**Kick-off memo: all-wheel-drive robotic lawn mower**

A garden brand wants a mower to sell under its own name, and we build it for them under contract. Its customers have lawns of up to 1,000 m² with banks, trees and narrow side passages, and they won't lay a boundary wire. Plan for 30,000 a year.

**Mowing**
- 1,000 m² in a ten-hour day, unattended; cut at least 200 mm wide.
- Cutting height set from the panel or phone, from 50 mm or lower to 80 mm or higher.
- Climbs 35° banks and crosses 30 mm lawn edges.
- Turns on the spot without dragging a tyre sideways over the turf.
- Finds its way under trees and at dusk, without satellite reception, and slows for people and pets before it touches them.

**Size and supply**
- At most 750 mm long, 600 mm wide at any wheel position and 400 mm high; at most 25 kg.
- 21.6 V battery; 1.3 hours of mowing at an average of 95 W.
- Must fit the brand's dock: two contacts 40 mm apart, 145 mm above the ground, 25.2 V at 5 A.

**Abuse and safety**
- Lives outdoors in sun and rain and gets hosed down: IP56.
- Takes 300 N straight back on the middle of its front end, 200 N on the stop control, and 200 N from a hand leaning on the top covers.
- Follows IEC 60335-2-107. The blades stand still within 2 seconds of a stop command, a lift or a tilt.

**Service**
- The owner changes the blades with the mower on its back.
- The battery comes out without removing the covers.

Processes and suppliers are open.

# The design

**What the memo means in newtons**

I budget 21.7 kg, or 213 N. A 35° bank pulls back with 213 × sin 35° = 122 N and needs a grip of tan 35° = 0.70. I take 0.8 as the most that turf gives, so the mower pushes a jammed wheel with at most 0.8 × 213 = 170 N.

**1. Pulling up the bank**

Each wheel has its own geared hub motor. Rated, the rear pair gives 2 × 4.5 N m / 0.099 m = 91 N and the front pair 2 × 2.8 / 0.082 = 68 N: 159 N against 122. The rear pair alone would fall short. Nose up, weight moves to the rear wheels, which may then pass their rated torque for a while; their peak is 12 N m.

**2. Turning without tearing turf**

Fixed wheels steered by speed difference scrub sideways. Front castors can't easily be driven. A tie rod turns both wheels the same way, but on the spot they must point opposite ways, each by atan(405 / 184) = 66°. So each front wheel gets its own steering motor and ±90°.

The steering axis passes through the middle of the tyre. Standing scrub is then about 53 N × 0.8 × 12.5 mm = 0.5 N m. The worm gear motor gives 1.4 N m × 54/18 = 4.2 N m, and the worm resists being driven back by the wheel. At a peak of 8 N m the teeth carry 8 / 0.027 = 296 N over 8 mm of face, about 120 MPa at the root, so the gears are sintered steel.

A wheel jammed at ground level loads the lower kingpin bearing with 170 × 212 / 19 = 1.9 kN. A 6003 stands 3.25 kN.

**3. Keeping four wheels down**

On a rigid frame one wheel of four hangs on uneven ground. A pivoting rear beam would cure that, but it doesn't drop when the mower is lifted, so it couldn't signal a lift. I use two independent arms on lengthwise pins with sprung struts. The struts travel 10 mm in and 5.5 mm out, about 17 mm up and 9 mm down at the wheel.

A magnet on each arm shows when its wheel hangs. At the front the kingpin slides down 2.5 mm, which weakens its angle magnet's field. Together these sense a lift.

**4. A deck that rises and floats**

The disc sits between the axles, where the tub leaves a tunnel 282 mm long. That holds a 240 mm cut with its guard. A 200 mm cut would mow a sixth less per charge.

A rigid bar blade would pass every stone's blow to the shaft. Six small blades on pivots fold back under the disc instead.

A Tr10 x 2 screw lifts the deck by 48 mm at about 4 mm/s. The deck only rests on the nut, so an obstacle can push it up a further 15 mm. A free-turning skid disc below carries it over humps. EPDM bellows close the opening in the tub.

**5. Seeing without sky**

Satellite positioning fails under trees, and cameras alone fail at dusk. A 360° lidar stands on the highest point in a cast cage, and two cameras with a fill light look ahead. The bumper is the last resort: it moves 6 mm on two guides, and a sensor at each side reads it.

**6. One dry box**

Battery, control board and computer sit in a PC-ABS tub under a lid, with a 3.5 mm silicone cord squeezed by a quarter. Leads leave through sealed M12 sockets, so wheels, pods and nose unplug from outside. The steering pods are sealed separately. The front motors' leads run up through the hollow kingpins, with a slack loop above. The rear leads follow the arms.

**7. Taking the knocks**

- Bumper, 300 N at the middle: the guides are 124 mm apart, so the bending moment is 300 × 124 / 4 = 9.3 N m. The two 3 mm walls, at least 34 mm deep, give 1,156 mm³ and 8 MPa. The carrier's feet bear on the tub close to that height.
- Stop button, 200 N: two hollow stems land on the lid, 200 / (2 × 17 mm²) = 6 MPa.
- Leaning hand: the shell's flanks bend 2 mm, then rest on ribs of the deck shield.
- Comb, 170 N at the tip of any one tooth: if teeth broke off, a foot could reach the blades. A PP strip of 14 x 3 mm, hanging free below the carrier, would be twisted by 170 × 29 = 4.9 N m, at over 100 MPa. So the carrier reaches down behind the whole comb, to 70 mm above the ground, and six screws hold the comb 22.5 mm above that edge. The push then pulls at the nearest screws with 170 × 22 / 22.5 = 166 N. The outer tooth stands 11 mm past its screw and bends the plate, 28 mm high and 4 mm thick, by 1.8 N m. Across the screw's 4.4 mm hole that gives 29 MPa, about double at its edge, and PA6-GF30 stands about 100 when damp. Sudden blows are to be tested.

**How the pieces are made at 30,000 a year**

- Injection moulded, with draft and even walls: ASA for most covers in the sun; PP for skirts; PP-GF30 for deck shield and blade guard; PA6-GF30 for rims, motor cup, blade disc and comb; PC-ABS for tub and lid. TPU tyres are moulded over the rims.
- Die-cast in A380: front carrier, pods, knuckles, arms, cradle, skid disc and cage. Bearing seats are cored undersize and bored.
- Stamped: deck plate, backing plate, battery strap and keeper, heat plate, blades.
- Turned: kingpins. Cold headed: arm pins and blade screws.
- Bought: motors, lidar, cameras, control panel, computer, battery, bearings, sockets and fasteners.

**Order of assembly**

1. Fit sockets and breather to the tub.
2. Build carrier, nose, comb and bumper as one unit; bolt it on.
3. Build the pods on the bench; bolt them on, close them, add the knuckles.
4. Fit guide rods, motor cup and lift, then computer and control board.
5. Lay the cord; close the lid with the lidar on it.
6. Add the top strip with panel and stop button.
7. Fit the bellows, the deck shield with its side covers, and the deck plate.
8. Hang the struts; fit shell and ledge, then cradle and arms.
9. Slide in the battery; close its hatch.
10. Fit the wheels, then guard and heat plate, the disc with its blades, and the skid.

For service, six screws open the battery hatch, and the blades unscrew from below.

**Check against the memo**

- 30,000 a year: met; every made piece has a series process.
- 1,000 m² a day: to be tested. At 0.5 m/s with a fifth lost, 0.24 × 0.5 × 3,600 × 0.8 = 346 m²/h; three charges of 1.3 h give about 1,350 m². Two recharges at 5 A add at least 2.4 h, 6.3 h in all.
- Cut width: met, 240 mm. Height: met, 41 to 89 mm. Panel keys and radio are there to set it; their software must still be shown.
- 35° bank: not yet met for standing still, which needs the wheel brakes; climbing is to be tested. The rated pull is enough only while all four wheels grip.
- 30 mm edge: the skid's sole is at 35.5 mm and the comb at 48 mm; climbing to be tested.
- Turning on the spot: met, 66° needed and 90° available.
- Finding its way and slowing for people: to be tested. The cage's legs hide four sectors of about 15° each.
- Size: met, 665 x 475 x 336 mm, and about 540 mm wide with the front wheels turned.
- Mass: 21.7 kg of 25 as budgeted, without the wheel brakes; they and any larger battery must stay within the 3.3 kg left.
- Run time: to be tested with the wheel brakes in; on paper, 21.6 V × 6 Ah / 95 W = 1.36 h, if a new pack gives its full 6 Ah. An ageing pack will soon use up that margin, and so will the wheel brakes if all four together draw more than 4.7 W.
- Dock: the contacts' places are met, at ±20 mm and 145 mm up. They lie 59 mm behind the bumper's front, so whether the dock reaches them is to be tested. Its 25.2 V suits six cells of 4.2 V, and the nose's plug carries 6 A; whether the pack takes 5 A is to be settled with its maker.
- IP56: to be tested. The nose is only a drained splash cover, so its camera and sensors are sealed units.
- Sun: not shown. Hatch, nose and stop button are PC-ABS, which weathers badly; they need ASA or a proven UV-stable grade. The PP skirts and the PC camera window need UV-stable grades too.
- 300 N, 200 N and 200 N: low stresses where worked; whole load paths to be tested.
- Blades still in 2 s: to be tested. I expect about 1 s by electrical braking. If the motor's driver fails, the relays' resistors brake only from 1.5 s on; that delay must be shortened. On steep banks the blades stay off wherever a slow lift couldn't be sensed.
- IEC 60335-2-107: to be tested.
- Blades: met; their screws face down, outside the skid disc. Battery: met; it comes out through its own hatch, once its strap is off.

Trade-offs I accept, except where I name a change:

- There is no friction brake, so a stopped mower can creep on a bank. All four hub motors must get spring-applied holding brakes, as a 35° bank needs nearly all the grip there is; whether they fit inside the motors is to be checked, and the current that keeps them open may call for a larger battery.
- Above about 20° an uphill rear wheel carries so little that its arm reads as hanging. That signal is then ignored. A sudden change of tilt would still stop the blades, but a slow lift of that corner wouldn't, so the controller keeps the blades off wherever the signal is ignored; steep banks are then cut only nose up. That stays open: what stays uncut is to be tested, and the brand asked if it will do.
- The disc leaves about 118 mm uncut along a wall.
- At full lift and float the bellows' folds have only 11 mm to stack in. Pressed flat they need about 8.5 mm; whether they fold so tightly must be tried before release.

The model that follows still lacks the wheel brakes. We can't release the mower until they are in.

design.py (build123d, millimetres) builds the pieces and their assembly, and ends with product, the parts list, where each made piece names the folder of its shop programs. Its other words: bodies: what moves as one, the first standing still; joins: how the copies of a body hold; joints: a tree, each at 0 in the pose drawn; stops: copies that meet at the end of a range; loops: pins that close a linkage; couples: gears, screws, belts and cables; rolls: how it runs on the floor; springs: their two ends; cables: drawn only; order: each copy with the way it comes from, and how far; show: about six seconds of the product at work; along: threaded on before the wire is fixed; yearly: how many are made in a year; spec: the ratings, loads, sizes and flows of such a product; drives: what moves each axis; tools: tool points with their payload. Part 1 of 4:

FILE: design.py
"""All-wheel-drive lidar lawn mower. X forward, Y to the left, Z up; the origin is on the ground under the rear axle."""
import math
from functools import cache

from build123d import *


SIDES = (-1, 1)  # right, left


def both(half):
    """A plan that is symmetric about the x axis, from its left half."""
    return half + [(x, -y) for x, y in reversed(half) if y]


def across(half):
    """A cross-section that is symmetric about the upright axis, from one half."""
    return half + [(-y, z) for y, z in reversed(half) if y]


def paired(spots):
    return [(x, s * y, *rest) for x, y, *rest in spots for s in (SIDES if y else (1,))]


def oblong(u0, u1, v0, v1):
    return [(u0, v0), (u1, v0), (u1, v1), (u0, v1)]


def around(u, v, width, height):
    return oblong(u - width / 2, u + width / 2, v - height / 2, v + height / 2)


def polar(radius, count, start=0):
    return [(radius * math.cos(a), radius * math.sin(a)) for a in (math.radians(start + 360 * k / count) for k in range(count))]


WALL = 2.5  # covers
TUB_WALL = 3  # tub, lid and loaded mouldings
CAST_WALL = 3.5  # die castings
DRAFT = 1
SEAM = 0.4  # gap between covers
SCREW, SCREW_PILOT, SCREW_CLEAR, SCREW_BOSS = 3.9, 3.1, 4.4, 8  # thread-forming housing screws
SMALL, SMALL_PILOT, SMALL_CLEAR, SMALL_BOSS = 2.9, 2.3, 3.3, 6  # thread-forming board screws
M4_CLEAR, M5_CLEAR, MAGNET_SEAT, MAGNET_GRIP = 4.5, 5.5, 6.1, 5.8  # a magnet is glued in its seat, or pressed into acetal
UP, DOWN, FORE, AFT, LEFT, RIGHT = (0, 0, 1), (0, 0, -1), (1, 0, 0), (-1, 0, 0), (0, 1, 0), (0, -1, 0)
SIDE_VIEW = Plane.XZ  # sketches in x and z; its normal points to the right
FRONT_VIEW = Plane.YZ  # sketches in y and z; its normal points forward

# Silver shell: x, crown, shoulder (y, z), crease (y, z), flank (y, z), y of the flank's foot
SHELL_ROWS = [(-100, 264, 56, 260, 72, 247, 205, 215, 218), (-80, 284, 63, 279, 86, 262, 206, 226, 219), (-50, 295, 70, 287, 94, 264, 207, 232, 220),
              (0, 303, 77, 292, 103, 266, 208, 238, 221), (70, 306, 83, 293, 107, 270, 209, 238, 222), (135, 299, 86, 289, 108, 269, 206, 229, 220),
              (250, 283, 86, 274, 107, 259, 198, 211, 212), (322, 270, 86, 262, 105, 247, 192, 197, 205), (384, 256, 85, 248, 102, 235, 186, 184, 199)]
SHELL_RADII, SHELL_FOOT = (22, 6, 24, 0), 100
SHELL_EDGE = 273  # the rim over the rear ledge
SHELL_SIDE = [(-110, SHELL_EDGE), (69, SHELL_EDGE), (114, 231), (134, 138), (296, 137), (322, 198), (374, 232), (374, 340), (-110, 340)]
SHELL_SIDE_RADII = (0, 0, 20, 16, 16, 14, 0, 0, 0)
STRIP_HALF = 80
STRIP_PLAN, STRIP_PLAN_RADII = both([(75, 0), (79, STRIP_HALF), (356, STRIP_HALF), (378, 104), (540, 104)]), (300, 56, 20, 0, 0, 0, 0, 20, 56)
LIDAR_X, PLINTH_TOP, PLINTH_R = 7, 310, 32
PLINTH_FOOT = (0, 67, 286)  # x, radius and height of the cone's foot
CAGE_R, CAGE_TOP, CAGE_LEGS, CAGE_LEG_WIDTH = 29, 336, (38, 142, 218, 322), 6
SHELL_POSTS = paired([(150, 150, 228), (280, 150, 208)])  # bosses that stand on the deck shield
SHELL_REAR_POSTS = paired([(-54, 48), (36, 70)])  # bosses that stand on the ledge

# Dark top strip and nose hood: x, crown, shoulder (y, z), y of the side's foot, shoulder radius
STRIP_ROWS = [(70, 304, 96, 288, 112, 12), (135, 298, 96, 286, 112, 12), (250, 282, 96, 271, 112, 12), (322, 269, 92, 260, 110, 12), (372, 258, 80, 251, 100, 12),
              (424, 247, 66, 241, 83, 14), (470, 239, 61, 234, 75, 16), (497, 235, 59, 231, 73, 16), (526, 232, 52, 229.7, 67, 13)]
STRIP_FOOT = 195
HOOD_SIDE = [(60, 270), (340, 246), (385, 238), (462, 227), (497, 213), (515, 227), (530, 228), (530, 340), (60, 340)]
HOOD_SIDE_RADII = (0, 0, 0, 60, 14, 10, 0, 0, 0)
HOOD_TIP = both([(523, 0), (518, 58), (500, 110), (40, 110)])
STOP_WELL, STOP_WELL_RADII, STOP_FLOOR = both([(82, 53), (158, 47)]), (34, 6, 6, 34), 281
PANEL_WELL, PANEL_WELL_RADII = both([(170, 46), (298, 43)]), (6, 12, 12, 6)
PANEL_FLOOR, PANEL_TILT = (170, 280), 8  # x and z of the floor's upper end; its fall in degrees
STOP_X, STOP_SIZE, STOP_TOP, STOP_FALL = 130, (36, 80), 299.5, 8  # the top falls forward, in degrees
STOP_HINGE, STOP_SWING, TRUNNION = (92, 274), 6, (4, 24, 32)  # x and z; degrees; diameter, inner and outer y
STOP_KEEPERS = paired([(STOP_HINGE[0] + 4.8, 28, STOP_HINGE[1] - 2.2)])  # washers that close the trunnions' saddles
STOP_STEMS, STOP_STEM_D, STOP_SPRING_SEAT = paired([(126, 18)]), 6.4, 292  # guide the springs, and carry a blow down to the lid
STOP_MAGNET = (139, -29, 262.7)  # 9.5 from its sensor (12 mT), and 4.6 when pressed (60 mT)
STRIP_SCREWS, PANEL_PROPS = paired([(105, 41, STOP_FLOOR - 3.5)]), paired([(190, 28), (272, 28)])  # sunk in the stop button's well; stand on the lid
HOOD_POSTS = paired([(402, 52)])
PANEL_LEAD, PANEL_DRAIN = (286, 0), (294.5, 0)
RAIN_X, RAIN_FLOOR, RAIN_PINS = 336, 263.5, (-4, 4)

# Dark surround: rear ledge, and a band round each flank
LEDGE_PLAN, LEDGE_RADII = both([(-119, 0), (-116, 93), (90, 127)]), (900, 24, 0, 0, 24)
LEDGE_TOP_PLAN, LEDGE_TOP_RADII = both([(-95, 0), (-90, 79), (90, 113)]), (500, 16, 0, 0, 16)
LEDGE_FOOT, LEDGE_EDGE, LEDGE_TOP = 150, 263, SHELL_EDGE - 0.3
LEDGE_CUT = [(-130, 250), (-20, 243), (-4, 140), (-130, 140)]
LEDGE_FRONT, LEDGE_PASS = 68, 1.6  # where it meets the bands, and the room that its drafted walls need to come down between them
LEDGE_POSTS = paired([(-91.5, 46), (15, 98)])
APRON, APRON_RADII, APRON_FOOT, APRON_END = oblong(-101.5, -40, -93.5, 93.5), (28, 0, 0, 28), 224.5, -82
ARCH_CORNER, ARCH_LEAN = (55, 121, 260), (0.45, 0.16)  # a point of the arch's front wall; its advance in x per mm outward and per mm down
BAND_SIDE = [(54, 262), (99, 230), (121, 120), (292, 120), (298, 139), (298, 280), (54, 280)]
BAND_RADII = (0, 14, 14, 6, 0, 0, 0)
BAND_SCREWS = [(146, 124.5), (274, 124.5)]  # x, z

# Side skirts: rim and face, in x and z
SKIRT_RIM = [(130, 124), (286, 124), (311, 104), (309, 88), (293, 54), (119, 54), (108, 86)]
SKIRT_FACE = [(144, 101), (268, 101), (275, 97), (276, 88), (272, 67), (143, 67), (141, 86)]
SKIRT_Y, SKIRT_TOE, SKIRT_DEPTH = 219.5, 4, 11  # y of the rim at the rear end; toe-in in degrees
SKIRT_SCREWS, SKIRT_SEAT = [(165, 92), (255, 92)], 199  # x, z; y of the bosses' ends
SKIRT_SPRUE = (200, SKIRT_SEAT, 92)  # the stub that the skirt is fed through

# Camera nose and chin
NOSE_BACK = 450
NOSE_SECTION, NOSE_RADII = across([(53, 228.5), (65, 208), (58, 160)]), (10, 50, 16, 16, 50, 10)
NOSE_PLAN, NOSE_PLAN_RADII = both([(400, 90), (492, 72), (516, 56), (522, 0)]), (0, 20, 12, 300, 12, 20, 0)
WINDOW = across([(46, 224), (60, 199), (39, 173)])
WINDOW_FLOOR, WINDOW_SEAT = 503, 508
LENSES, LENS_D, LIGHT_BAR = paired([(0, 29, 205)]), 15, (-32, 32, 183, 189)
CHIN_SECTION, CHIN_FRONT = oblong(-55, 55, 127, 175), 503
CHIN_SIDE = [(430, 110), (496, 110), (496, 134), (510, 146), (510, 190), (430, 190)]  # the bumper passes under it
DOCK, DOCK_FLOOR, CONTACTS = oblong(-37, 37, 134, 156), 484, paired([(0, 20, 145)])
NOSE_BOSS = 19
NOSE_SCREWS = paired([(WINDOW_FLOOR - WALL - NOSE_BOSS, 46, 199), (DOCK_FLOOR - WALL - NOSE_BOSS, 31, 145)])
CAMERA_SCREWS, CAMERA_FACE = [(s * 9, 205) for s in SIDES], 492

# Bumper: sections in x and z at each y
BUMPER_BACK = 503
BUMPER_ROWS = [(0, (546, 122), (537, 131.5), 133, 95), (112, (544, 122), (536, 131.5), 133, 95), (121, (543.5, 122), (532, 139), 143.5, 95), (210, (521, 124), (517, 127), 128, 101)]
BUMPER_SLOTS = [(160, 186), (153, 157), (146.5, 150.5), (140, 144)]
BUMPER_TRAVEL, BUMPER_GUIDES, BUMPER_POST_END, INSERT_SEAT = 6, [(s * 62, 112) for s in SIDES], 482, (7, 13.5)
BUMPER_ROCK, BUMPER_RIBS = 2.3, (-150, -93, -42, 0, 42, 93, 150)  # degrees each way at half travel
COMB_PITCH, COMB_TEETH, COMB_TIP, COMB_WALL, COMB_SCREWS = 29, 7, 48, 4, [(s * y, 92.5) for s in SIDES for y in (14.5, 43.5, 76)]

# Wheels, about z, which points outward from the tyre's outer side
REAR = dict(lug=99, tread=93.5, width=54, ring=90, eye=54, hub=48, motor=47, bar=(77, 30, 43), arm=(73, 29, 46), boss=65, phase=66)
FRONT = dict(lug=82, tread=77, width=50, ring=72.5, eye=42, hub=37, motor=42.5, bar=(61, 26, 35), arm=(58, 26, 36), boss=51, phase=9)
REAR_Y, FRONT_Y, WHEELBASE = 224, 209, 405
LUGS, TYRE_WALL = 12, 7.5
WEB, HUB_FACE, RING_FACE, BAR_TOP, ARM_TOP = -9, -2, 3, 13.5, 8
HUB_SCREWS = polar(26, 4)  # M4
MOTOR_BACK, AXLE_SHOULDER, AXLE_D, AXLE_FLATS, AXLE_SEAT, AXLE_END = -59, -63, 12, 10, 6, -81.5

# Steering pods, given for the left side
KINGPIN = (WHEELBASE, FRONT_Y - FRONT["width"] / 2)
POD_PLAN, POD_RADII = [(364, 217), (436, 217), (467, 104), (467, 79), (379, 86)], (10, 12, 20, 8, 8)
POD_FLOOR, POD_SEAM, POD_RIM, POD_TOP, POD_BEVEL = 193, 228, 246, 250, 2
POD_LIP, POD_LIP_FACES, POD_GASKET, POD_GASKET_GAP = POD_SEAM + 1, (2.3, 4.2), 2, 1.35  # the housing's lip within the lid; the sponge on it
POD_SLOT = [(428.5, 205), (431, 205), (441, 169), (438.5, 169)]
POD_CREST = [(369, 210), (424, 210), (437, 164), (447, 157), (461, 106), (461, 92), (384, 94)]
POD_CHEEK = [(60, 180), (103, 180), (103, 215), (116, POD_SEAM), (230, POD_SEAM), (230, 260), (60, 260)]  # the lid's share, in y and z
POD_VENTS = range(112, 142, 6)
NECK_D, NECK_END = 52, 182
POD_LID_SCREWS, POD_LID_WEBS = [(373.4, 198), (440.8, 171.5), (454.5, 122), (384.4, 102)], (187, 15, 15, 187)  # places, and the way from each to its wall
POD_BOLTS, POD_SPIGOT, POD_SPIGOT_D = [(430, 93), (457, 92), (438, 131)], (444, 91), 13  # onto the carrier; the spigot locates the pod and leads its harness
PIN_FOOT, PIN_FLANGE, PIN_SEAL, PIN_D, PIN_BORE, PIN_FLATS, PIN_TOP = 177, 36, 22, 16.95, 9, 14.2, 236  # the shank slides in its bearings
PIN_FLANGE_HEIGHT, PIN_FLATS_END, PIN_THREAD, PIN_RELIEF, PIN_RELIEF_D = 4, 219.5, 14, (225, 227), 12.5  # M14 x 1
PIN_BEARINGS, PIN_SEAT, PIN_SCREWS = (188, 207), 34.98, polar(13.5, 4, 45)  # 6003, 17 x 35 x 10, in N7 seats
PIN_DOWELS, DOWEL, LEAD_BORE = polar(13.5, 2), (3, 8), 9  # locate and clock the knuckle; every way of a lead passes its plug
WHEEL_DROP = PIN_FLATS_END - PIN_BEARINGS[1] - 10  # a front wheel that leaves the ground falls so far, and takes its angle magnet away from the sensors
NECK_RIBS = (-19, 35, 90, 156, 205)  # tie the bearings' housing to the walls
GEAR_MODULE, GEAR_TEETH, PINION_TEETH, GEAR_Z, GEAR_FACE = 1, 54, 18, 220, 8
GEAR_HUB = (PIN_SEAL, GEAR_Z - PIN_FLATS_END)  # clamped on the ends of the flats; it lands on the upper inner ring when the wheel hangs
PINION_Z, PINION_FACE = GEAR_Z - 3, GEAR_FACE + 3.5  # spans the gear's drop
ANGLE_MAGNET, MAGNET_PILOT = (46, 36, 2), (29, 35.8, 1)  # and the ring on the gear that centres it
STEER_MOTOR = (KINGPIN[0], KINGPIN[1] - GEAR_MODULE * (GEAR_TEETH + PINION_TEETH) / 2, 197)
GEARBOX, GEARBOX_HEIGHT, CAN_D, CAN_LENGTH = (-16, 16, -20, 13), 19.5, 28, 36  # worm gear motor
MOTOR_LUGS, MOTOR_LUG_Z = [(s * 21, -10) for s in SIDES], 10
POD_BOARD, POD_BOARD_SIZE, POD_BOARD_HOLES = (KINGPIN[0], 137, 233), (48, 56), [(s * 20, v) for s in SIDES for v in (-22, 20)]
POD_PLUGS, POD_PLUG_PITCH = {"harness": (-5, -13), "hub motor": (0, 12), "steering motor": (11, -17.5)}, 3.96  # on the board
KNUCKLE_FACE, CROWN = FRONT_Y + AXLE_SHOULDER, 169
COUPLER, COUPLER_SCREW = (11, 138, 159), (10.5, 148)  # diameter, mouth and top of the motor's socket in the knuckle's channel; x and z

# Front carrier
CARRIER_BACK, COLUMN_FRONT = 422, 467
CARRIER_PLATE = across([(54, 228), (70, 206), (70, 184), (88, 184), (88, 69)])  # its foot backs the whole comb
COLUMN = oblong(78, 103, 120, POD_FLOOR)
CARRIER_SCREWS, LIMITER = [(s * 41, z) for s in SIDES for z in (168, 212)], (8, 5.5, 21.5)  # y, z; the steel sleeve that takes each screw's force past the tub's wall
CARRIER_FEET = [(s * 41, 118) for s in SIDES]  # bear on the tub when a wheel or the bumper is struck
GUIDE_D, GUIDE_FRONT, SLEEVE_FLANGE, SLEEVE_END = 8, 462, 2, CARRIER_BACK + 3
SLEEVE, SLEEVE_MOUTH, SLEEVE_TAIL = (16, 13), (9, 8.15), (12, 9)  # width and height: outside, and of the bore, which flares sideways so that the bumper can rock
SHELF = (449, 140, 186)  # front, reach and underside of the shelf under each pod
BUMPER_SENSORS, SENSOR_BARREL, SENSOR_BOSS, MAGNET_RECESS = [(s * 25, BUMPER_GUIDES[0][1]) for s in SIDES], (8, 27), 458, 0.3  # y, z; M8 x 1; 8.8 from its magnet
NOSE_LEADS, NOSE_LEAD_HOLE = [(0, 200), (0, 148)], 14  # y, z

# Tub and lid
TUB_PLAN, TUB_RADII = both([(-82, 74), (45, 74), (95, 96), (315, 96), (378, 58)]), (10, 24, 20, 30, 12, 12, 30, 20, 24, 10)
TUB_BACK, TUB_FRONT, TUB_DRAFT = TUB_PLAN[0][0], TUB_PLAN[4][0], 0.7
TUB_BOTTOM, TUB_FLOOR, TUB_STEP, TUB_FLANGE, TUB_RIM = 102, 148, 183, 224, 236
TUNNEL = (72, 354)  # the deck rises between these walls
FLANGE_WIDTH, CORD_D = 15, 3.5  # the lid's tongue squeezes the cord by a quarter
RING_CORD, RING_GROOVE = 1.5, 1.15  # O-rings round the screws that pierce tub, lid and motor cup
RING_SINK = RING_GROOVE - RING_CORD / 2  # of a ring's middle, under the face
LID_FLANGE, LID_TOP = TUB_RIM + TUB_WALL, 257
LID_SIDE = [(-120, 230), (400, 230), (400, 241), (235, LID_TOP), (-120, LID_TOP)]
LID_RIBS = (-68, -38, 52, 92, 302, 332)
LID_SCREWS = paired([(-91.5, 33), (-49, 83.5), (32, 83.5), (108, 105.5), (180, 105.5), (245, 105.5), (303, 105.5), (358, 81), (387.5, 25)])
POD_SOCKETS, NOSE_SOCKET, CAMERA_SOCKET = [(s * 27, 149) for s in SIDES], (0, 149), (0, 190)  # y, z
WHEEL_SOCKETS, PANEL_SOCKET, BREATHER = paired([(63, 67)]), (66, 22), (366, 0)
FRONT_SOCKETS = [*POD_SOCKETS, NOSE_SOCKET, CAMERA_SOCKET]
SOCKET_HOLE, SOCKET_NECK, SOCKET_BACK, PLUG_NOSE, PLUG_GRIP = 12.3, 10.5, 5, (7, 9), (8.5, 20)  # the plugs pass the axle nuts, the axles' holes and the pods' spigots
BACKING, BACKING_THICKNESS, BACKING_EYE = oblong(-49, 49, 162, 219), 3, 24  # spreads the carrier's bolts over the front wall
HATCH, HATCH_DEPTH = oblong(-86, 86, 90, TUB_FLANGE), 21
HATCH_SCREWS, HATCH_SEAT = [(s * 75, z) for s in SIDES for z in (101, 156, 211)], TUB_BACK - 10
HATCH_SEAL, GASKET, GASKET_GAP = oblong(-68, 68, 94, 192), 4, 2.6  # the foam's thickness, and what the hatch's rib leaves of it
BATTERY, STRAP_SCREWS = (HATCH_SEAT, 46, -50, 50, 106, 178), [(s * 56.5, 142) for s in SIDES]  # 21.6 V, 6 Ah
KEEPER, KEEPER_POSTS = oblong(34, 66, -36, 36), paired([(58, 30, BATTERY[5] + 0.7)])  # holds the pack's front end when the mower is turned over
BOARD_AT, BOARD_SIZE, BOARD_HOLES, BOARD_THICKNESS = (5, 0, 193), (146, 134), paired([(-67, 62), (33, 62), (68, 20)]), 1.6
PACK_PLUG, PACK_PLUG_NOSE, PACK_PLUG_SCREWS = (BATTERY[1], 62, -13, 13, 166, KEEPER_POSTS[0][2]), oblong(-10, 10, 167.5, 174.5), paired([(54, 7)])  # under the keeper; the pack slides onto it
BOARD_PLUGS = {"battery": (60, 0), "left pod": (22, 58), "right pod": (22, -58), "left wheel": (7, 58), "right wheel": (7, -58), "blade": (47, 58), "computer": (-16, -59), "dock": (48, -59), "lift": (-14, 61),
               "stop": (-36, 61), "deck": (-52, 61), "left drop": (-67, 46), "right drop": (-67, 32), "bumper": (-67, 14), "pack": (-67, -2)}
COMPUTER, COMPUTER_SCREWS = (278, 338, -42, 42, 160, 180), paired([(284, 47), (332, 47)])
HALL_SIZE, HALL_HOLES = (16, 30), (-11, 11)  # the sensors are on the back, facing the south pole of a magnet
DECK_SENSOR, STOP_SENSOR = (146, 32, 193.8), (STOP_MAGNET[0] - 1, STOP_MAGNET[1], 252.5)
DROP_SENSORS = paired([(90, 69, TUB_FLOOR + TUB_WALL + 1.3)])  # read the rear arms' magnets through the floor; each has its plug outboard and its linear sensor inboard, the way the magnet swings as the wheel rises
POST_RECESS, POST_RECESS_SIZE = (DROP_SENSORS[1][0], DROP_SENSORS[1][1] - 4), (17, 1.4)  # in the floor's underside, where an arm's post comes up at full bump
LIDAR_SCREWS, LIDAR_SIZE = paired([(LIDAR_X - 24, 18), (LIDAR_X + 24, 18)]), 65

# Deck shield
SHIELD_HALF, SHIELD_TOP, SHIELD_FOOT = 187, 181, 57
SHIELD_WING = [(113, 99), (326, 99), (326, 165), (312, SHIELD_HALF), (113, SHIELD_HALF)]
SHIELD_SCREWS = paired([(132, 72), (210, 80), (288, 72)])
CROSS_CURTAINS, FORMERS = (120, 300), (130, 215, 308)  # x of the walls that hang beside the disc, and of those that stand under the shell
DECK_PLATE, DECK_PLATE_THICKNESS, DECK_PLATE_EYE, DRIVER_HOLE = oblong(123, 297, -179, 179), 2, 128, 14

# Rear suspension, given for the left side
STRUT_X, STRUT_TOP, STRUT_FOOT = -49, (98, 216), (125, 104)
STRUT_LENGTH = math.dist(STRUT_TOP, STRUT_FOOT)
SPRING_D, SPRING_WIRE, SPRING_SEATS, BELL = 33, 4, (17.5, 92), 13
STRUT_ROD, BUMP, REBOUND = (6, 30), 10, 5.5  # shoulder screw; travel in and out
CLEVIS_GAP, CLEVIS_LUG, CLEVIS_SCREWS = 19, 4.5, [(STRUT_X + s * 21, 83) for s in SIDES]
PIVOT, PIVOT_D, ARM_EYES, ARM_EYE = (28, 76), 8, (STRUT_X, 24), 7
ARM_FACE = REAR_Y + AXLE_SHOULDER
ARM_RIM, ARM_CORNER = 5.5, STRUT_FOOT[0] + 6  # the rim carries the wheel's load to the strut's lug, and butts on its side
DROP_MAGNET, DROP_MAGNET_SIZE = (DROP_SENSORS[1][0], DROP_SENSORS[1][1] + 3, TUB_FLOOR - 4.8), (10, 5)  # top of the magnet on the arm's post
CRADLE_TOP, CRADLE_WALLS, CRADLE_SCREWS = 92, (ARM_EYES[0] - 8.2, ARM_EYES[1] + 8.2), paired([(-70, 35), (45, 35)])
ARM_PIN, STRUT_PIN = (PIVOT_D, 96, 7, 0.95), (6, 19.4, 5, 0.75)  # diameter, grip, and the groove of the DIN 6799 clip
BUSH = (10, 14, 7)  # seat, flange, length

# Cutting deck, about its spindle, in its lowest place
DECK_X, CUT_HEIGHT, LIFT, FLOAT, CUT_RADIUS = 210, 41, 48, 15, 120
CUP_R, CUP_FOOT, CUP_TOP = 38, 68, 184
GUIDE_RODS, ROD_LENGTH, ROD_SOCKET, ROD_FLOATS = paired([(DECK_X, 58)]), 120, 7, (0, 0.6)  # the left rod floats sideways in slots, to suit the cup's pitch
EARS, GUIDE_BUSH = (160, 200), (10, 15, 6.5)  # ends of the cup's guides, long enough not to jam under the offset nut; seat, flange and length of a bush
LIFT_MOTOR, LIFT_PITCH, LIFT_THREAD, NUT_SIZE = (DECK_SENSOR[0], 0, 153), 2, 79, 15  # Tr10 x 2
NUT_HORNS, LIFT_OVERRUN = (6, 8.5), 0.5  # inner and outer y of the two horns on the nut, which meet the lid so far past the highest cut
BLADE_MOTOR, BLADE_MOTOR_SCREWS, BLADE_MOTOR_SEAL = (63, 55), polar(22, 4, 45), 54
CUP_SCREWS, MOTOR_PILOT = polar(22, 2), 30  # the motor's own screws; its pilot reaches through cup and guard to the heat plate
GUARD_R, GUARD_TOP, GUARD_UNDER, GUARD_BROW, GUARD_FOOT = 128, CUP_FOOT - 2, CUP_FOOT - 4.3, CUT_HEIGHT + 13, CUT_HEIGHT - 4  # open under its brow, ahead and behind; its sides reach below the blades
GUARD_SIDE, RUNNER_RING, RUNNER_LENGTH, RAMP = 35, 124.5, 17, 35  # half length of the sides; the runners stand outside that radius, behind the comb's teeth; slope of both in degrees
BELLOWS_FOLDS, BELLOWS_ROOT, BELLOWS_CREST, BELLOWS_WALL = 4, 43, 51, 1.4  # radii to the wall's middle, and its thickness along the radius; the folds stack in the room that lift and float leave
HEAT_PLATE, HEAT_PLATE_EYE, HEAT_PLATE_THICKNESS = 150, 18, 1.5
DISC_R, DISC_SEAT, DISC_SCREWS, HUB_BORE = 100, 53, polar(19, 3), (8.05, 7.05)
BLADES, BLADE_PIVOT, BLADE = 6, 92, (35, 18, 0.6)
SKID_R, SKID_SOLE, SKID_BEARING, SKID_SEAT, SKID_EYE, SKID_TOP = 80, CUT_HEIGHT - 5.5, 40, 21.99, 19, 49  # 608, 8 x 22 x 7, in an M7 seat
SKID_GROOVE, SKID_RING = (22.8, SKID_BEARING + 7, 1.1), (1.75, 1)  # diameter, foot and width of the groove for an SB 22 snap ring; the ring's section
BLADE_EYE, BLADE_SCREW_HEAD, BLADE_SCREW_LENGTH = 6.2, [(0, -4), (4.2, -4), (4.8, -3.4), (4.8, -1.5), (2.95, -1.5), (2.95, 0)], 8

# Small made parts
CONTACT, ELECTRODE = (9, 3, 4, 9), (4.6, 2.5, 2.5, 7)  # head, its height, shank and its length
STRAP, PAD = oblong(-62, 62, -9, 9), oblong(-40, 40, -18, 18)
SMALL_WIRES = {"bumper": 1.2, "stop": 0.8}  # of the return springs

# Standard parts: head diameter and height, or width across flats and height
HEADS = {"TAPPING": {SCREW: (7.4, 3.2), SMALL: (5.5, 2.4)}, "ISO4762": {4: (7, 4), 5: (8.5, 5), 6: (10, 6)}, "ISO7380": {4: (7.6, 2.2)}, "ISO7045": {3: (5.6, 2.4)}}
NUTS = {"ISO7040": {6: (10, 7)}, "ISO4032": {12: (18, 10.8)}, "ISO4035": {12: (18, 6), 14: (21, 7)}}
SHOULDER_SCREWS = {6: (10, 4.5, 5, 0.8, 9.5), 8: (13, 5.5, 6, 1, 11)}  # ISO 7379: head and its height; thread, its pitch and length


# ---------------------------------------------------------------- features
def slope(degrees):
    return math.tan(math.radians(degrees))


def listed(value, points):
    return list(value) if isinstance(value, (list, tuple)) else [value] * len(points)


def turning(points):
    """For each corner: the corner, the ways in and out, and the angle turned (positive where the outline is convex)."""
    spots = [Vector(*p) for p in points]
    sense = math.copysign(1, sum(a.cross(b).Z for a, b in zip(spots, spots[1:] + spots[:1])))
    for before, corner, after in zip(spots[-1:] + spots, spots, spots[1:] + spots[:1]):
        come, go = (corner - before).normalized(), (after - corner).normalized()
        yield corner, come, go, sense * math.atan2(come.cross(go).Z, come.dot(go)), sense


def inset(points, radii, by):
    """The outline and its corner radii, moved inward."""
    moved, rounds = [], []
    for (corner, come, go, angle, sense), r in zip(turning(points), listed(radii, points)):
        inward = Vector(-(come + go).Y, (come + go).X).normalized() * sense
        spot = corner + inward * (by / math.cos(angle / 2))
        moved.append((spot.X, spot.Y))
        rounds.append(r and max(r - by * math.copysign(1, angle), 0.3))
    return moved, rounds


def outline(points, radii=0, level=0, on=Plane.XY):
    """A closed wire through the points, with rounded corners."""
    corners = []
    for (corner, come, go, angle, _), r in zip(turning(points), listed(radii, points)):
        reach, rise = r * math.tan(abs(angle) / 2), r / math.cos(angle / 2) - r
        arc = (corner - come * reach, corner + (go - come).normalized() * rise, corner + go * reach) if r else (corner,)
        corners.append([on.from_local_coords(Vector(p.X, p.Y, level)) for p in arc])
    edges = []
    for corner, following in zip(corners, corners[1:] + corners[:1]):
        if len(corner) == 3:
            edges.append(Edge.make_three_point_arc(*corner))
        edges.append(Edge.make_line(corner[-1], following[0]))
    return Wire(edges)


def tiers(levels, on=Plane.XY):
    """A faceted solid through outlines (level, points, radii)."""
    return faceted([outline(points, radii, level, on) for level, points, radii in levels])


def faceted(wires):
    faces = [Face(wires[0]), Face(wires[-1])]
    for lower, upper in zip(wires, wires[1:]):
        for face in Shell.make_loft([lower, upper], ruled=True).faces():
            corners = [Vector(v) for v in face.vertices()]
            straight = all(abs(e.length - (e @ 0 - e @ 1).length) < 1e-7 for e in face.edges())
            flat = straight and abs(face.normal_at().dot(corners[0] + corners[1] - corners[2] * 2)) + abs(face.normal_at().dot(corners[0] - corners[3])) < 1e-7
            faces.append(Face(Wire.make_polygon([e @ 0 for e in face.outer_wire().order_edges()])) if flat else face)
    return Solid(Shell(faces)).fix()


def slab(points, start, end, radii=0, draft=DRAFT, on=Plane.XY, wall=0):
    """An outline, less a wall, drawn from one level to another; it narrows by the draft."""
    if not draft:
        return Solid.extrude(Face(outline(*inset(points, radii, wall), start, on)), on.z_dir * (end - start))
    return tiers([(start, *inset(points, radii, wall)), (end, *inset(points, radii, wall + abs(end - start) * slope(draft)))], on)


def through(points, radii=0, reach=300):
    """A side outline drawn right across the mower."""
    return slab(points, -reach, reach, radii, 0, SIDE_VIEW)


def block(x0, x1, y0, y1, z0, z1):
    return Solid.make_box(abs(x1 - x0), abs(y1 - y0), abs(z1 - z0), Plane((min(x0, x1), min(y0, y1), min(z0, z1))))


def rod(at, way, d, length, draft=0):
    """A round pin or hole from a point; with a draft it grows along its way."""
    if not draft:
        return Solid.make_cylinder(d / 2, length, Plane(at, z_dir=way))
    return Solid.make_cone(d / 2, d / 2 + length * slope(draft), length, Plane(at, z_dir=way))


def boss(tip, way, length, d=SCREW_BOSS):
    """A screw boss from its tip toward its root."""
    return rod(tip, way, d, length, 0.6)


def pilot(mouth, way, depth, d=SCREW_PILOT):
    """The cored hole for a thread-forming screw."""
    return rod(mouth, way, d + 0.05, depth, -0.55)


def distance_to(body, at, way):
    return max((spot - Vector(at)).dot(Vector(way)) for spot, _ in body.find_intersection_points(Axis(at, way)))


def turned(profile, on=Plane.XY):
    """A profile of (radius, height) turned about the plane's normal."""
    face = Face(Wire.make_polygon([on.from_local_coords((r, 0, z)) for r, z in profile]))
    return Solid.revolve(face, 360, Axis(on.origin, on.z_dir))


def flatted(d, flats, z0, z1, count=2):
    """A round with one or two flats, square to x; flats is the size across them."""
    return (rod((0, 0, z0), UP, d, z1 - z0) & block(-flats / 2 if count == 2 else -d, flats / 2 if count == 2 else flats - d / 2, -d, d, z0, z1)).solid()


def bearing_seat(mouth, way, d, depth, machined):
    """Bored, with a lead-in; or as it is cored, with draft and stock."""
    if not machined:
        return rod(mouth, way, d - 0.7, depth - 0.3, -1)
    return turned([(0, 0), (d / 2 + 0.5, 0), (d / 2, 0.5), (d / 2, depth), (0, depth)], Plane(mouth, z_dir=way))


def eased(rows, count):
    """Rows at even steps along x, on curves through the given ones that never overshoot them."""
    rates = [[(v - u) / (b[0] - a[0]) for u, v in zip(a, b)] for a, b in zip(rows, rows[1:])]
    leans = [rates[0], *([2 * p * q / (p + q) if p * q > 0 else 0 for p, q in zip(a, b)] for a, b in zip(rates, rates[1:])), rates[-1]]
    for i in range(count):
        x = rows[0][0] + (rows[-1][0] - rows[0][0]) * i / (count - 1)
        k = max(j for j in range(len(rows) - 1) if rows[j][0] <= x)
        h = rows[k + 1][0] - rows[k][0]
        t = (x - rows[k][0]) / h
        yield [(1 + 2 * t) * (1 - t) ** 2 * a + t * (1 - t) ** 2 * h * p + t * t * (3 - 2 * t) * b + t * t * (t - 1) * h * q for a, b, p, q in zip(rows[k], rows[k + 1], leans[k], leans[k + 1])]


def crowned(rows, section, wall, count):
    """A smooth body along x. Each row starts with x and the height of its crown; section gives the corners below the crown, with their radii."""
    rows, wires = list(eased(rows, count)), []
    for before, row, after in zip(rows[:1] + rows, rows, rows[1:] + rows[-1:]):
        half, radii = section(*row[2:])
        (width, edge), share = half[0], 0.35
        peak = (row[1] - share * edge) / (1 - share)
        arch = 2 * share * math.hypot(width, peak - edge) * width / (peak - edge)
        points, rounds = inset(across([(0, peak), *half]), [arch, *radii, *reversed(radii)], wall)
        sink = wall * (math.hypot(1, (after[1] - before[1]) / (after[0] - before[0])) - 1)
        wires.append(outline([(y, z - sink) for y, z in points], rounds, row[0], FRONT_VIEW))
    return Solid.make_loft(wires)


def stand(at, way=UP, spin=0):
    """The place of a piece whose z axis points that way."""
    return Plane(at, z_dir=way, x_dir=LEFT if abs(Vector(way).X) > 0.9 else FORE).location * Rot(0, 0, spin)


def other_hand(piece):
    with BuildPart() as hand:
        add(piece)
        mirror(about=Plane.XZ, mode=Mode.REPLACE)
    return hand.part


# ---------------------------------------------------------------- covers
@cache
def shell_body(wall=0.0):
    return crowned(SHELL_ROWS, lambda ys, zs, yc, zc, yf, zf, foot: ([(ys, zs), (yc, zc), (yf, zf), (foot, SHELL_FOOT - 2 * wall)], SHELL_RADII), wall, 28)


def plinth(wall=0.0):
    x, r, z = PLINTH_FOOT
    return Solid.make_loft([Wire.make_circle(r + 1.2 * wall, Plane((x, 0, z - 2 * wall))), Wire.make_circle(PLINTH_R - 0.4 * wall, Plane((LIDAR_X, 0, PLINTH_TOP - wall)))], ruled=True)


def cage_feet():
    return [(LIDAR_X + (CAGE_R - 2.5) * math.cos(math.radians(a)), (CAGE_R - 2.5) * math.sin(math.radians(a))) for a in CAGE_LEGS]


def flank_cut(gap=0.0):
    """The shell's side outline. It draws in toward the flanks, which gives the bands' edges their draft."""
    return tiers([(y, *inset(SHELL_SIDE, SHELL_SIDE_RADII, max(abs(y) - 99, 0) * slope(0.6) - gap)) for y in (-230, -99, 99, 230)], SIDE_VIEW)


def make_top_shell():
    with BuildPart() as shell:
        add([shell_body(), plinth()])
        add(flank_cut(), mode=Mode.INTERSECT)
        add(shell_body(WALL).fuse(plinth(WALL)), mode=Mode.SUBTRACT)
        add(slab(STRIP_PLAN, 200, 340, STRIP_PLAN_RADII, 0), mode=Mode.SUBTRACT)
        posts = SHELL_POSTS + [(x, y, LEDGE_TOP) for x, y in SHELL_REAR_POSTS]
        add([boss(at, UP, 34, 7.4) & shell_body(WALL / 2) for at in posts])
        add([pilot(at, UP, distance_to(shell_body(WALL), at, UP) - 0.6) for at in posts], mode=Mode.SUBTRACT)
        add([rod((LIDAR_X, 0, 290), UP, 42, 30), *(rod((x, y, 290), UP, SMALL_CLEAR, 30) for x, y in cage_feet())], mode=Mode.SUBTRACT)
    return shell.part


def cage_dome(foot=CAGE_R + 1, shoulder=CAGE_R - 3, top=CAGE_TOP, corner=18):
    return Solid.revolve(Face(outline([(0, PLINTH_TOP), (foot, PLINTH_TOP), (shoulder, top), (0, top)], (0, 0, corner, 0), 0, SIDE_VIEW)), 360, Axis.Z)


def cage_room(wider=0.0):
    return cage_dome(CAGE_R - 5.7 + wider, CAGE_R - 7.5 + wider, CAGE_TOP - 3.2 + wider, 13.5 + wider)


def make_lidar_cage():
    with BuildPart() as cage:
        add(cage_dome())
        add(cage_room(), mode=Mode.SUBTRACT)
        legs = [slab(oblong(5, 40, -CAGE_LEG_WIDTH / 2, CAGE_LEG_WIDTH / 2), PLINTH_TOP, CAGE_TOP + 1, draft=1.5).rotate(Axis.Z, a) for a in CAGE_LEGS]
        add(rod((0, 0, PLINTH_TOP), UP, 33, 30, -2).fuse(*legs), mode=Mode.INTERSECT)
        add([pilot((x - LIDAR_X, y, PLINTH_TOP), UP, 8, SMALL_PILOT) for x, y in cage_feet()], mode=Mode.SUBTRACT)
    return cage.part


@cache
def strip_body(wall=0.0):
    return crowned(STRIP_ROWS, lambda ys, zs, foot, r: ([(ys, zs), (foot, STRIP_FOOT - 2 * wall)], (r, 0)), wall, 26)


def panel_plane(lift=0.0):
    return Plane((PANEL_FLOOR[0], 0, PANEL_FLOOR[1]), x_dir=(1, 0, -slope(PANEL_TILT)), z_dir=(slope(PANEL_TILT), 0, 1)).offset(lift)


def wells(wall=0.0):
    """The wells of the stop button and of the control panel, and the rain sensor's dimple."""
    panel = slab(PANEL_WELL, 310, 250, PANEL_WELL_RADII, 4, wall=-wall - 2) & slab(oblong(-50, 200, -70, 70), 0, 70, draft=0, on=panel_plane(-wall))
    dimple = rod((RAIN_X, 0, RAIN_FLOOR - wall), UP, 15 + wall, 8, 35)
    return [slab(STOP_WELL, 315, STOP_FLOOR - wall, STOP_WELL_RADII, 4, wall=-wall - 1), panel.solid(), dimple]


def stop_opening():
    return slab(around(STOP_X + 0.4, 0, STOP_SIZE[0] + 2.2, STOP_SIZE[1] + 1.4), STOP_FLOOR - WALL - 0.5, STOP_FLOOR + 0.5, 6, 0)


def make_top_strip():
    with BuildPart() as strip:
        add(strip_body())
        add(strip_body(WALL).cut(*wells(WALL)), mode=Mode.SUBTRACT)
        add(wells(), mode=Mode.SUBTRACT)
        add(through(HOOD_SIDE, HOOD_SIDE_RADII), mode=Mode.INTERSECT)
        add(slab(STRIP_PLAN, 190, 340, STRIP_PLAN_RADII, 0, wall=SEAM), mode=Mode.INTERSECT)
        add(slab(HOOD_TIP, 190, 340, (300, 10, 0, 0, 0, 0, 10), 0), mode=Mode.INTERSECT)
        # grille ribs behind the stop button
        add([slab(oblong(81.5, 87, y - 0.9, y + 0.9), STOP_FLOOR - 1, 298) for y in range(-20, 21, 4)])
        add([boss((x, y, z - WALL), UP, 5, 12.4) for x, y, z in STRIP_SCREWS])
        add([boss((x, y, lid_top(x - 1.5)), UP, PANEL_FLOOR[1] - (x - PANEL_FLOOR[0]) * slope(PANEL_TILT) - 1.2 - lid_top(x - 1.5), 3) for x, y in PANEL_PROPS])
        add([boss((x, y, TUB_FLANGE + TUB_WALL), UP, 30, 7.4) & strip_body(WALL / 2) for x, y in HOOD_POSTS])
        # the stop button's opening, and a saddle for each of its trunnions
        add([slab(oblong(STOP_HINGE[0] - 4, x + 3, y - 3, y + 3), STOP_FLOOR - 1, z, 1.5) for x, y, z in STOP_KEEPERS])
        add([slab(around(STOP_HINGE[0], y, TRUNNION[0] + 0.3, 10), z - 1, STOP_HINGE[1] + TRUNNION[0] / 2 + 0.1, draft=0.6) for _, y, z in STOP_KEEPERS], mode=Mode.SUBTRACT)
        add([stop_opening(), *(pilot(at, UP, 7.5, SMALL_PILOT) for at in STOP_KEEPERS), *(rod(at, UP, 8.4, 5, 1) for at in STRIP_SCREWS)], mode=Mode.SUBTRACT)
        holes = [*((x, y, SCREW_CLEAR) for x, y, _ in STRIP_SCREWS), (*PANEL_LEAD, 10), (*PANEL_DRAIN, 3), *((RAIN_X, y, ELECTRODE[2] + 0.1) for y in RAIN_PINS)]
        add([rod((x, y, 245), UP, d, 45) for x, y, d in holes], mode=Mode.SUBTRACT)
        add([pilot((x, y, TUB_FLANGE + TUB_WALL), UP, 18.5) for x, y in HOOD_POSTS], mode=Mode.SUBTRACT)
    return strip.part


def stop_body(wall=0.0):
    length, width = STOP_SIZE
    top = Plane((STOP_X, 0, STOP_TOP), x_dir=(1, 0, -slope(STOP_FALL)), z_dir=(slope(STOP_FALL), 0, 1))
    rim = outline(*inset(around(STOP_X, 0, length, width), 6, wall), STOP_HINGE[1] - wall)
    crown = [(-8 - wall / 3, 1.1, 0.8, 0.9), (-3 - wall * 0.7, 0.5, 3, 8), (-wall, 0, 8, 26)]  # level, shift forward, and what each size loses
    return faceted([rim, *(outline(*inset(around(shift, 0, length - dx, width - dy), 6, wall), level, top) for level, shift, dx, dy in crown)])


def stop_foot(edge):
    """The height of a foot whose front edge lands on the lid at the end of the swing."""
    swing, arm = math.radians(STOP_SWING), edge - STOP_HINGE[0]
    return round(STOP_HINGE[1] + (LID_TOP - STOP_HINGE[1] + arm * math.sin(swing)) / math.cos(swing), 2)


def make_stop_button():
    """A hinged key: wherever it is pressed, the magnet goes the same way."""
    (x, z), (d, inner, outer), foot = STOP_HINGE, TRUNNION, stop_foot(STOP_STEMS[0][0] + STOP_STEM_D / 2)
    rear, front, under = STOP_X - STOP_SIZE[0] / 2, STOP_X + STOP_SIZE[0] / 2, STOP_FLOOR - WALL
    with BuildPart() as button:
        add(stop_body())
        # the lever with its ribs and trunnions, and two toes that rest under the well's floor; their legs take a blow on the front edge down to the lid
        add(slab(oblong(x - d / 2, x + 5, 0.5 - inner, inner - 0.5), z, z + 2))
        add(slab(oblong(x + 4, rear + 1, 0.5 - inner, inner - 0.5), z, z + 3))
        add([slab(oblong(x + 4, rear + 1, y - 1, y + 1), z + 1, under - 0.6) for y in (-20, 0, 20)])
        add([rod((x, s * (inner - 3), z), (0, s, 0), d - 0.1, outer - inner + 3) for s in SIDES])
        add([slab(oblong(front - 1, front + 5, s * 20, s * 22.4), z, under) for s in SIDES])
        add(stop_body(2), mode=Mode.SUBTRACT)
        add([slab(oblong(front - 1.8, front + 3, s * 20, s * 22.4), z, stop_foot(front + 3) + 0.1) for s in SIDES])
        seats = [slab(around(u, v, *size), STOP_SPRING_SEAT, STOP_TOP + 2, draft=-0.6) for u, v in STOP_STEMS for size in ((13, 1.2), (1.2, 13))]
        add([part & stop_body(1) for part in seats])
        add([rod((u, v, foot), UP, STOP_STEM_D, distance_to(stop_body(1), (u + 4, v, foot), UP), DRAFT) for u, v in STOP_STEMS])
        add(rod(STOP_MAGNET, UP, 8.6, 45, DRAFT) & stop_body(1).fuse(block(rear, front, -50, 50, LID_TOP, z)))
        add([rod((u, v, foot), UP, 4.4, distance_to(stop_body(2), (u + 2, v, foot), UP), -0.6) for u, v in STOP_STEMS], mode=Mode.SUBTRACT)
        add([rod(STOP_MAGNET, UP, MAGNET_SEAT, 3), rod(STOP_MAGNET, UP, 5.2, 31, -0.6)], mode=Mode.SUBTRACT)
    return button.part


def arch_side(offset=0.0):
    """All that lies ahead of the left wheel arch's front wall."""
    normal = Vector(1, -ARCH_LEAN[0], ARCH_LEAN[1])
    return slab(oblong(-500, 500, -500, 500), offset, 600, draft=0, on=Plane(ARCH_CORNER, z_dir=normal))


def ledge_body(wall=0.0):
    skirt = inset(LEDGE_PLAN, LEDGE_RADII, wall - (LEDGE_EDGE - LEDGE_FOOT) * slope(0.7))
    return tiers([(LEDGE_FOOT - wall, *skirt), (LEDGE_EDGE - wall * 0.6, *inset(LEDGE_PLAN, LEDGE_RADII, wall)), (LEDGE_TOP - wall, *inset(LEDGE_TOP_PLAN, LEDGE_TOP_RADII, wall * 0.3))])


def ledge_end(gap=0.0):
    return block(LEDGE_FRONT + gap, 120, -150, 150, 130, 290)


def make_rear_ledge():
    with BuildPart() as ledge:
        add(ledge_body())
        add(ledge_body(WALL), mode=Mode.SUBTRACT)
        add([through(LEDGE_CUT, (0, 22, 0, 0)), ledge_end()], mode=Mode.SUBTRACT)
        add(slab(oblong(LIDAR_X - 44, 120, -48, 48), 260, 280, 12, 0), mode=Mode.SUBTRACT)
        apron = slab(APRON, APRON_FOOT, LEDGE_TOP, APRON_RADII, -0.6) - slab(APRON, APRON_FOOT, LEDGE_TOP, APRON_RADII, 0.6, wall=1.8)
        add(apron & slab(oblong(-130, APRON_END, -120, 120), APRON_FOOT, LEDGE_TOP, draft=-1) & ledge_body(WALL / 2))
        add([boss((x, y, LID_FLANGE), UP, 36, 7.4) & ledge_body(WALL / 2) for x, y in LEDGE_POSTS])
        add([pilot((x, y, LID_FLANGE), UP, distance_to(ledge_body(WALL), (x, y, LID_FLANGE), UP)) for x, y in LEDGE_POSTS], mode=Mode.SUBTRACT)
        add([rod((x, y, 260), UP, SCREW_CLEAR, 20) for x, y in SHELL_REAR_POSTS], mode=Mode.SUBTRACT)
    return ledge.part


def make_left_band():
    """The band under and behind the flank, with the front wall of the wheel arch."""
    side = slab(BAND_SIDE, -226, -100, BAND_RADII, 0.6, SIDE_VIEW)
    with BuildPart() as band:
        add(shell_body() & side & arch_side())
        add([shell_body(WALL) & arch_side(WALL), block(0, 320, 0, 207, 100, LEDGE_FOOT) & shell_body(WALL)], mode=Mode.SUBTRACT)
        add(flank_cut(SEAM), mode=Mode.SUBTRACT)
        add(slab(LEDGE_PLAN, LEDGE_FOOT - 5, 290, LEDGE_RADII, 0, wall=-LEDGE_PASS) - ledge_end(SEAM), mode=Mode.SUBTRACT)
        add([boss((x, SHIELD_HALF, z), LEFT, 40, 7.4) & shell_body(WALL / 2) for x, z in BAND_SCREWS])
        add([pilot((x, SHIELD_HALF, z), LEFT, distance_to(shell_body(WALL), (x, SHIELD_HALF, z), LEFT)) for x, z in BAND_SCREWS], mode=Mode.SUBTRACT)
    return band.part


def make_right_band():
    return other_hand(make_left_band())


def skirt_plane():
    return Plane((0, SKIRT_Y + SKIRT_RIM[0][0] * slope(SKIRT_TOE), 0), x_dir=(1, -slope(SKIRT_TOE), 0), z_dir=(-slope(SKIRT_TOE), -1, 0))


def skirt_body(wall=0.0):
    lip = inset(SKIRT_RIM, 8, 1.2)
    return tiers([(wall, *inset(SKIRT_RIM, 8, wall)), (-3 + wall * 0.6, *inset(*lip, wall)), (wall - SKIRT_DEPTH, *inset(SKIRT_FACE, 4, wall * 0.2))], skirt_plane())

def make_left_skirt():
    with BuildPart() as skirt:
        add(skirt_body())
        add(skirt_body(WALL), mode=Mode.SUBTRACT)
        for x, z in SKIRT_SCREWS:
            reach = SKIRT_Y + SKIRT_DEPTH - 1.2 - (x - SKIRT_RIM[0][0]) * slope(SKIRT_TOE) - SKIRT_SEAT
            add(boss((x, SKIRT_SEAT, z), LEFT, reach, 7.4))
            add(pilot((x, SKIRT_SEAT, z), LEFT, reach - 1.3), mode=Mode.SUBTRACT)
        add(rod(SKIRT_SPRUE, LEFT, 2.4, distance_to(skirt_body(WALL / 2), SKIRT_SPRUE, LEFT), 0.6))
    return skirt.part


def make_right_skirt():
    return other_hand(make_left_skirt())


def nose_body(wall=0.0):
    face = slab(NOSE_PLAN, 240, 150, NOSE_PLAN_RADII, 3, wall=wall)
    chin = slab(CHIN_SECTION, NOSE_BACK - wall, 520, 8, 1, FRONT_VIEW, wall) & slab(oblong(400, CHIN_FRONT, -58, 58), 120, 180, 20, 0, wall=wall)
    return (slab(NOSE_SECTION, NOSE_BACK - wall, 530, NOSE_RADII, 1, FRONT_VIEW, wall) & face).fuse(chin & through(*inset(CHIN_SIDE, 0, wall)))


def nose_hollows(wall=0.0):
    """The window's bezel and the dock's pocket."""
    bezel = tiers([(x, *inset(WINDOW, 9, by - wall)) for x, by in ((WINDOW_FLOOR - wall, 7.2), (WINDOW_SEAT, 7), (WINDOW_SEAT + 0.01, 5.5), (511, 5.3), (525, -2))], FRONT_VIEW)
    return [bezel, slab(DOCK, 515, DOCK_FLOOR - wall, 4, 2, FRONT_VIEW, -wall - 0.5)]


def make_camera_nose():
    with BuildPart() as nose:
        add(nose_body())
        add(nose_body(WALL).cut(*nose_hollows(WALL)), mode=Mode.SUBTRACT)
        add(nose_hollows(), mode=Mode.SUBTRACT)
        add([slab([(y + u, z + v) for u, v in polar(13, 6)], WINDOW_FLOOR - 1, WINDOW_FLOOR + 2, 3, 15, FRONT_VIEW) for _, y, z in LENSES])
        add([boss(at, FORE, NOSE_BOSS + 1, 7.4) for at in NOSE_SCREWS])
        add([boss((CAMERA_FACE, y, z), FORE, WINDOW_FLOOR - 1 - CAMERA_FACE, SMALL_BOSS) for y, z in CAMERA_SCREWS])
        add([pilot(at, FORE, NOSE_BOSS) for at in NOSE_SCREWS], mode=Mode.SUBTRACT)
        add([pilot((CAMERA_FACE, y, z), FORE, 9, SMALL_PILOT) for y, z in CAMERA_SCREWS], mode=Mode.SUBTRACT)
        add([rod((495, y, z), FORE, LENS_D + 0.5, 15) for _, y, z in LENSES], mode=Mode.SUBTRACT)
        add([slab(oblong(*LIGHT_BAR), 495, 506, 2, 0, FRONT_VIEW, -0.3), *(rod((475, y, z), FORE, CONTACT[2] + 0.1, 12) for _, y, z in CONTACTS)], mode=Mode.SUBTRACT)
    return nose.part


def make_camera_window():
    with BuildPart() as window:
        add(slab(WINDOW, WINDOW_SEAT, WINDOW_SEAT + 2, 9, 1, FRONT_VIEW, 5.75))
    return window.part


def bumper_body(wall=0.0):
    rows = [(s * y, *rest) for s in (1, -1) for y, *rest in (BUMPER_ROWS[::-1] if s > 0 else BUMPER_ROWS[1:])]
    back = BUMPER_BACK - 2 * wall
    sections = [(y, *inset([(back, bottom), (front[0], bottom + 1.5), front, brow, (back, top)], (0, 3, 2.8, 2.8, 0), wall)) for y, front, brow, top, bottom in rows]
    return tiers(sections, SIDE_VIEW) & slab(both([(490, BUMPER_ROWS[-1][0] + 1.5), (560, 201)]), 80, 160, 0, 0, wall=wall)


def make_bumper(machined=True):
    with BuildPart() as bumper:
        add(bumper_body())
        add(bumper_body(TUB_WALL), mode=Mode.SUBTRACT)
        skin = bumper_body(TUB_WALL / 2) & block(BUMPER_BACK + 2, 560, -220, 220, 80, 160)
        add([slab(oblong(y - 1.3, y + 1.3, 85, 150), 550, BUMPER_BACK + 2, 0, 0.6, FRONT_VIEW) & skin for y in BUMPER_RIBS])
        # two posts for the heat-set inserts and two for the magnets, tied by a web
        reach, level = BUMPER_GUIDES[1]
        add(slab(around(0, level, 2 * reach, 2.6), 544, BUMPER_POST_END + 3, 0, 0.6, FRONT_VIEW))
        posts = [*((y, z, 16, 6.6) for y, z in BUMPER_GUIDES), *((y, z, 10.5, 5.7) for y, z in BUMPER_SENSORS)]
        add([boss((BUMPER_POST_END, y, z), FORE, 543 - BUMPER_POST_END, d) for y, z, d, _ in posts])
        add([rod((BUMPER_POST_END, y, z), FORE, core, 58, -0.6) for y, z, _, core in posts], mode=Mode.SUBTRACT)
        add([rod((BUMPER_POST_END, y, z), FORE, MAGNET_SEAT + 0.05, 3 + MAGNET_RECESS, -0.6) for y, z in BUMPER_SENSORS], mode=Mode.SUBTRACT)
        if machined:
            add([rod((BUMPER_POST_END, y, z), FORE, *INSERT_SEAT) for y, z in BUMPER_GUIDES], mode=Mode.SUBTRACT)
        slots = [slab(oblong(s * y0, s * y1, 116, 118.5), 520, 560, 0, 0, FRONT_VIEW) for y0, y1 in BUMPER_SLOTS for s in SIDES]
        add([slot - bumper_body(1) for slot in slots], mode=Mode.SUBTRACT)
    return bumper.part


def sleeve_body(y=0, z=0, gap=0.0):
    return slab(around(y, z, *SLEEVE), GUIDE_FRONT - SLEEVE_FLANGE, SLEEVE_END + gap, SLEEVE[1] / 2 - 0.3, 1, FRONT_VIEW, gap)


def make_bumper_sleeve():
    """It guides the bumper fore and aft and leaves it free to rock. The spring holds it in the carrier, and its collar ends the stroke."""
    seat, stop = GUIDE_FRONT - SLEEVE_FLANGE, BUMPER_POST_END - BUMPER_TRAVEL
    with BuildPart() as sleeve:
        add(sleeve_body(gap=0.08))
        add(turned([(0, seat), (9.2, seat), (9, stop), (6.7, stop), (6.5, GUIDE_FRONT), (0, GUIDE_FRONT)], FRONT_VIEW))
        add(tiers([(x, around(0, 0, *size), size[1] / 2 - 0.2) for x, size in ((SLEEVE_END, SLEEVE_TAIL), (GUIDE_FRONT, SLEEVE_MOUTH))], FRONT_VIEW), mode=Mode.SUBTRACT)
    return sleeve.part


def comb_teeth():
    return [COMB_PITCH * (k - (COMB_TEETH - 1) / 2) for k in range(COMB_TEETH)]


def make_comb():
    with BuildPart() as comb:
        half = COMB_PITCH * (COMB_TEETH - 1) / 2 + 4
        add(slab(oblong(-half, half, 70, 98), NOSE_BACK, NOSE_BACK + COMB_WALL, 3, 1, FRONT_VIEW))
        for y in comb_teeth():
            tooth = slab(oblong(y - 2, y + 2, COMB_TIP, 97), NOSE_BACK, 486, 0, 0.8, FRONT_VIEW)
            add(tooth & through([(NOSE_BACK - 1, 40), (462, 40), (484, 76), (484, 84), (458, 98), (NOSE_BACK - 1, 98)]))
        add([rod((NOSE_BACK, y, z), FORE, SCREW_CLEAR, 5) for y, z in COMB_SCREWS], mode=Mode.SUBTRACT)
    return comb.part


# ---------------------------------------------------------------- wheels
def barrel(wheel, z):
    """The rim's outer radius, which grows inboard by its draft."""
    return wheel["tread"] - TYRE_WALL - z * slope(0.6)


def make_rim(wheel):
    width, hub = wheel["width"], wheel["hub"]
    with BuildPart() as rim:
        add(turned([(8, HUB_FACE), (hub - 0.5, HUB_FACE), (hub, WEB + TUB_WALL), (barrel(wheel, 0) - TUB_WALL, WEB + TUB_WALL), (barrel(wheel, 0) - TUB_WALL + 0.3, 0), (barrel(wheel, 0), 0),
                    (barrel(wheel, -width), -width), (barrel(wheel, -width) - TUB_WALL, -width), (barrel(wheel, WEB) - TUB_WALL - 0.1, WEB), (hub - TUB_WALL + 0.2, WEB), (hub - TUB_WALL, HUB_FACE - TUB_WALL), (8, HUB_FACE - TUB_WALL)]))
        rib = slab(oblong(wheel["motor"] + 2, barrel(wheel, 0) - 1, -1.3, 1.3), WEB + 1, WEB - 24, draft=0.7)
        with PolarLocations(0, 12, 15):
            add(rib)
        with Locations(*HUB_SCREWS):
            Hole(M4_CLEAR / 2)
        with PolarLocations(wheel["boss"], 2):
            Hole(SMALL_CLEAR / 2)
    return rim.part


def make_tyre(wheel):
    width, tread, top = wheel["width"], wheel["tread"], wheel["lug"]
    with BuildPart() as tyre:
        add(turned([(barrel(wheel, 0), 0), (tread - 2, 0), (tread - 0.4, -3), (tread, -width / 2), (tread - 0.4, 3 - width), (tread - 2, -width), (barrel(wheel, -width), -width)]))
        root = (top - tread) * 0.8 + 1
        tooth = [(tread - 2, -root), (top, -1.6), (top, 1.6), (tread - 2, root)]
        tip = [(tread - 2, 0.6 - root), (top - 0.5, -1.2), (top - 0.5, 1.2), (tread - 2, root - 0.6)]
        for end, start in ((-3.2, 0), (3.2 - width, 180 / LUGS)):
            lug = tiers([(-width / 2, tooth, 0), (end, tip, 0)])
            with PolarLocations(0, LUGS, start - 90 - wheel["phase"]):
                add(lug)
    return tyre.part


def make_wheel_ring(wheel):
    ring, eye = wheel["ring"], wheel["eye"]
    with BuildPart() as part:
        with BuildSketch(Plane.XZ):
            Polygon((eye, WEB + TUB_WALL), (eye + 1.8, WEB + TUB_WALL), (eye + 2, -3.2), (eye + 9, RING_FACE - 2), (ring - 4, RING_FACE - 2), (ring - 3, 0), (ring, 0), (ring - 0.2, 1.2),
                    (ring - 3.5, RING_FACE), (ring - 6, RING_FACE), (ring - 6.5, RING_FACE - 0.4), (ring - 7, RING_FACE), (eye + 8.5, RING_FACE), (eye + 0.2, -2), align=None)
        revolve(axis=Axis.Z)
        with PolarLocations(wheel["boss"], 2):
            Hole(SMALL_BOSS / 2 + 0.4)
    return part.part


def cap_body(wheel, wall=0.0):
    (reach, tip, waist), (arm, arm_tip, root) = wheel["bar"], wheel["arm"]
    bar, radii = both([(-reach, tip / 2), (0, waist / 2), (reach, tip / 2)]), (6, 200, 6, 6, 200, 6)
    edge = lambda x: (waist - (waist - tip) * x / reach) / 2
    flank = [(arm_tip / 2, arm), (root / 2, edge(root / 2) + 0.5), (root / 2 + 10, edge(root / 2 + 10) - 2.5)]  # each arm blends into the bar
    arms = both([*((-x, y) for x, y in reversed(flank)), *flank])
    arch = reach ** 2 / 8
    crest = slab(bar, RING_FACE - wall, BAR_TOP + 1, radii, 12, wall=wall * 0.8) & rod((0, -50, BAR_TOP - arch), LEFT, 2 * (arch - wall), 100)
    return crest.fuse(slab(arms, RING_FACE - wall, ARM_TOP - wall, (0, 7, 6, 6, 7, 0) * 2, 12, wall=wall * 0.8))


def make_wheel_cap(wheel):
    with BuildPart() as cap:
        add(cap_body(wheel))
        add([cap_body(wheel, 2), rod((0, 0, BAR_TOP - 0.6), UP, 19, 2, 20)], mode=Mode.SUBTRACT)
        with PolarLocations(wheel["boss"], 2):
            add(boss((0, 0, WEB + TUB_WALL), UP, 15.5, SMALL_BOSS))
            add(pilot((0, 0, WEB + TUB_WALL), UP, 13.5, SMALL_PILOT), mode=Mode.SUBTRACT)
    return cap.part
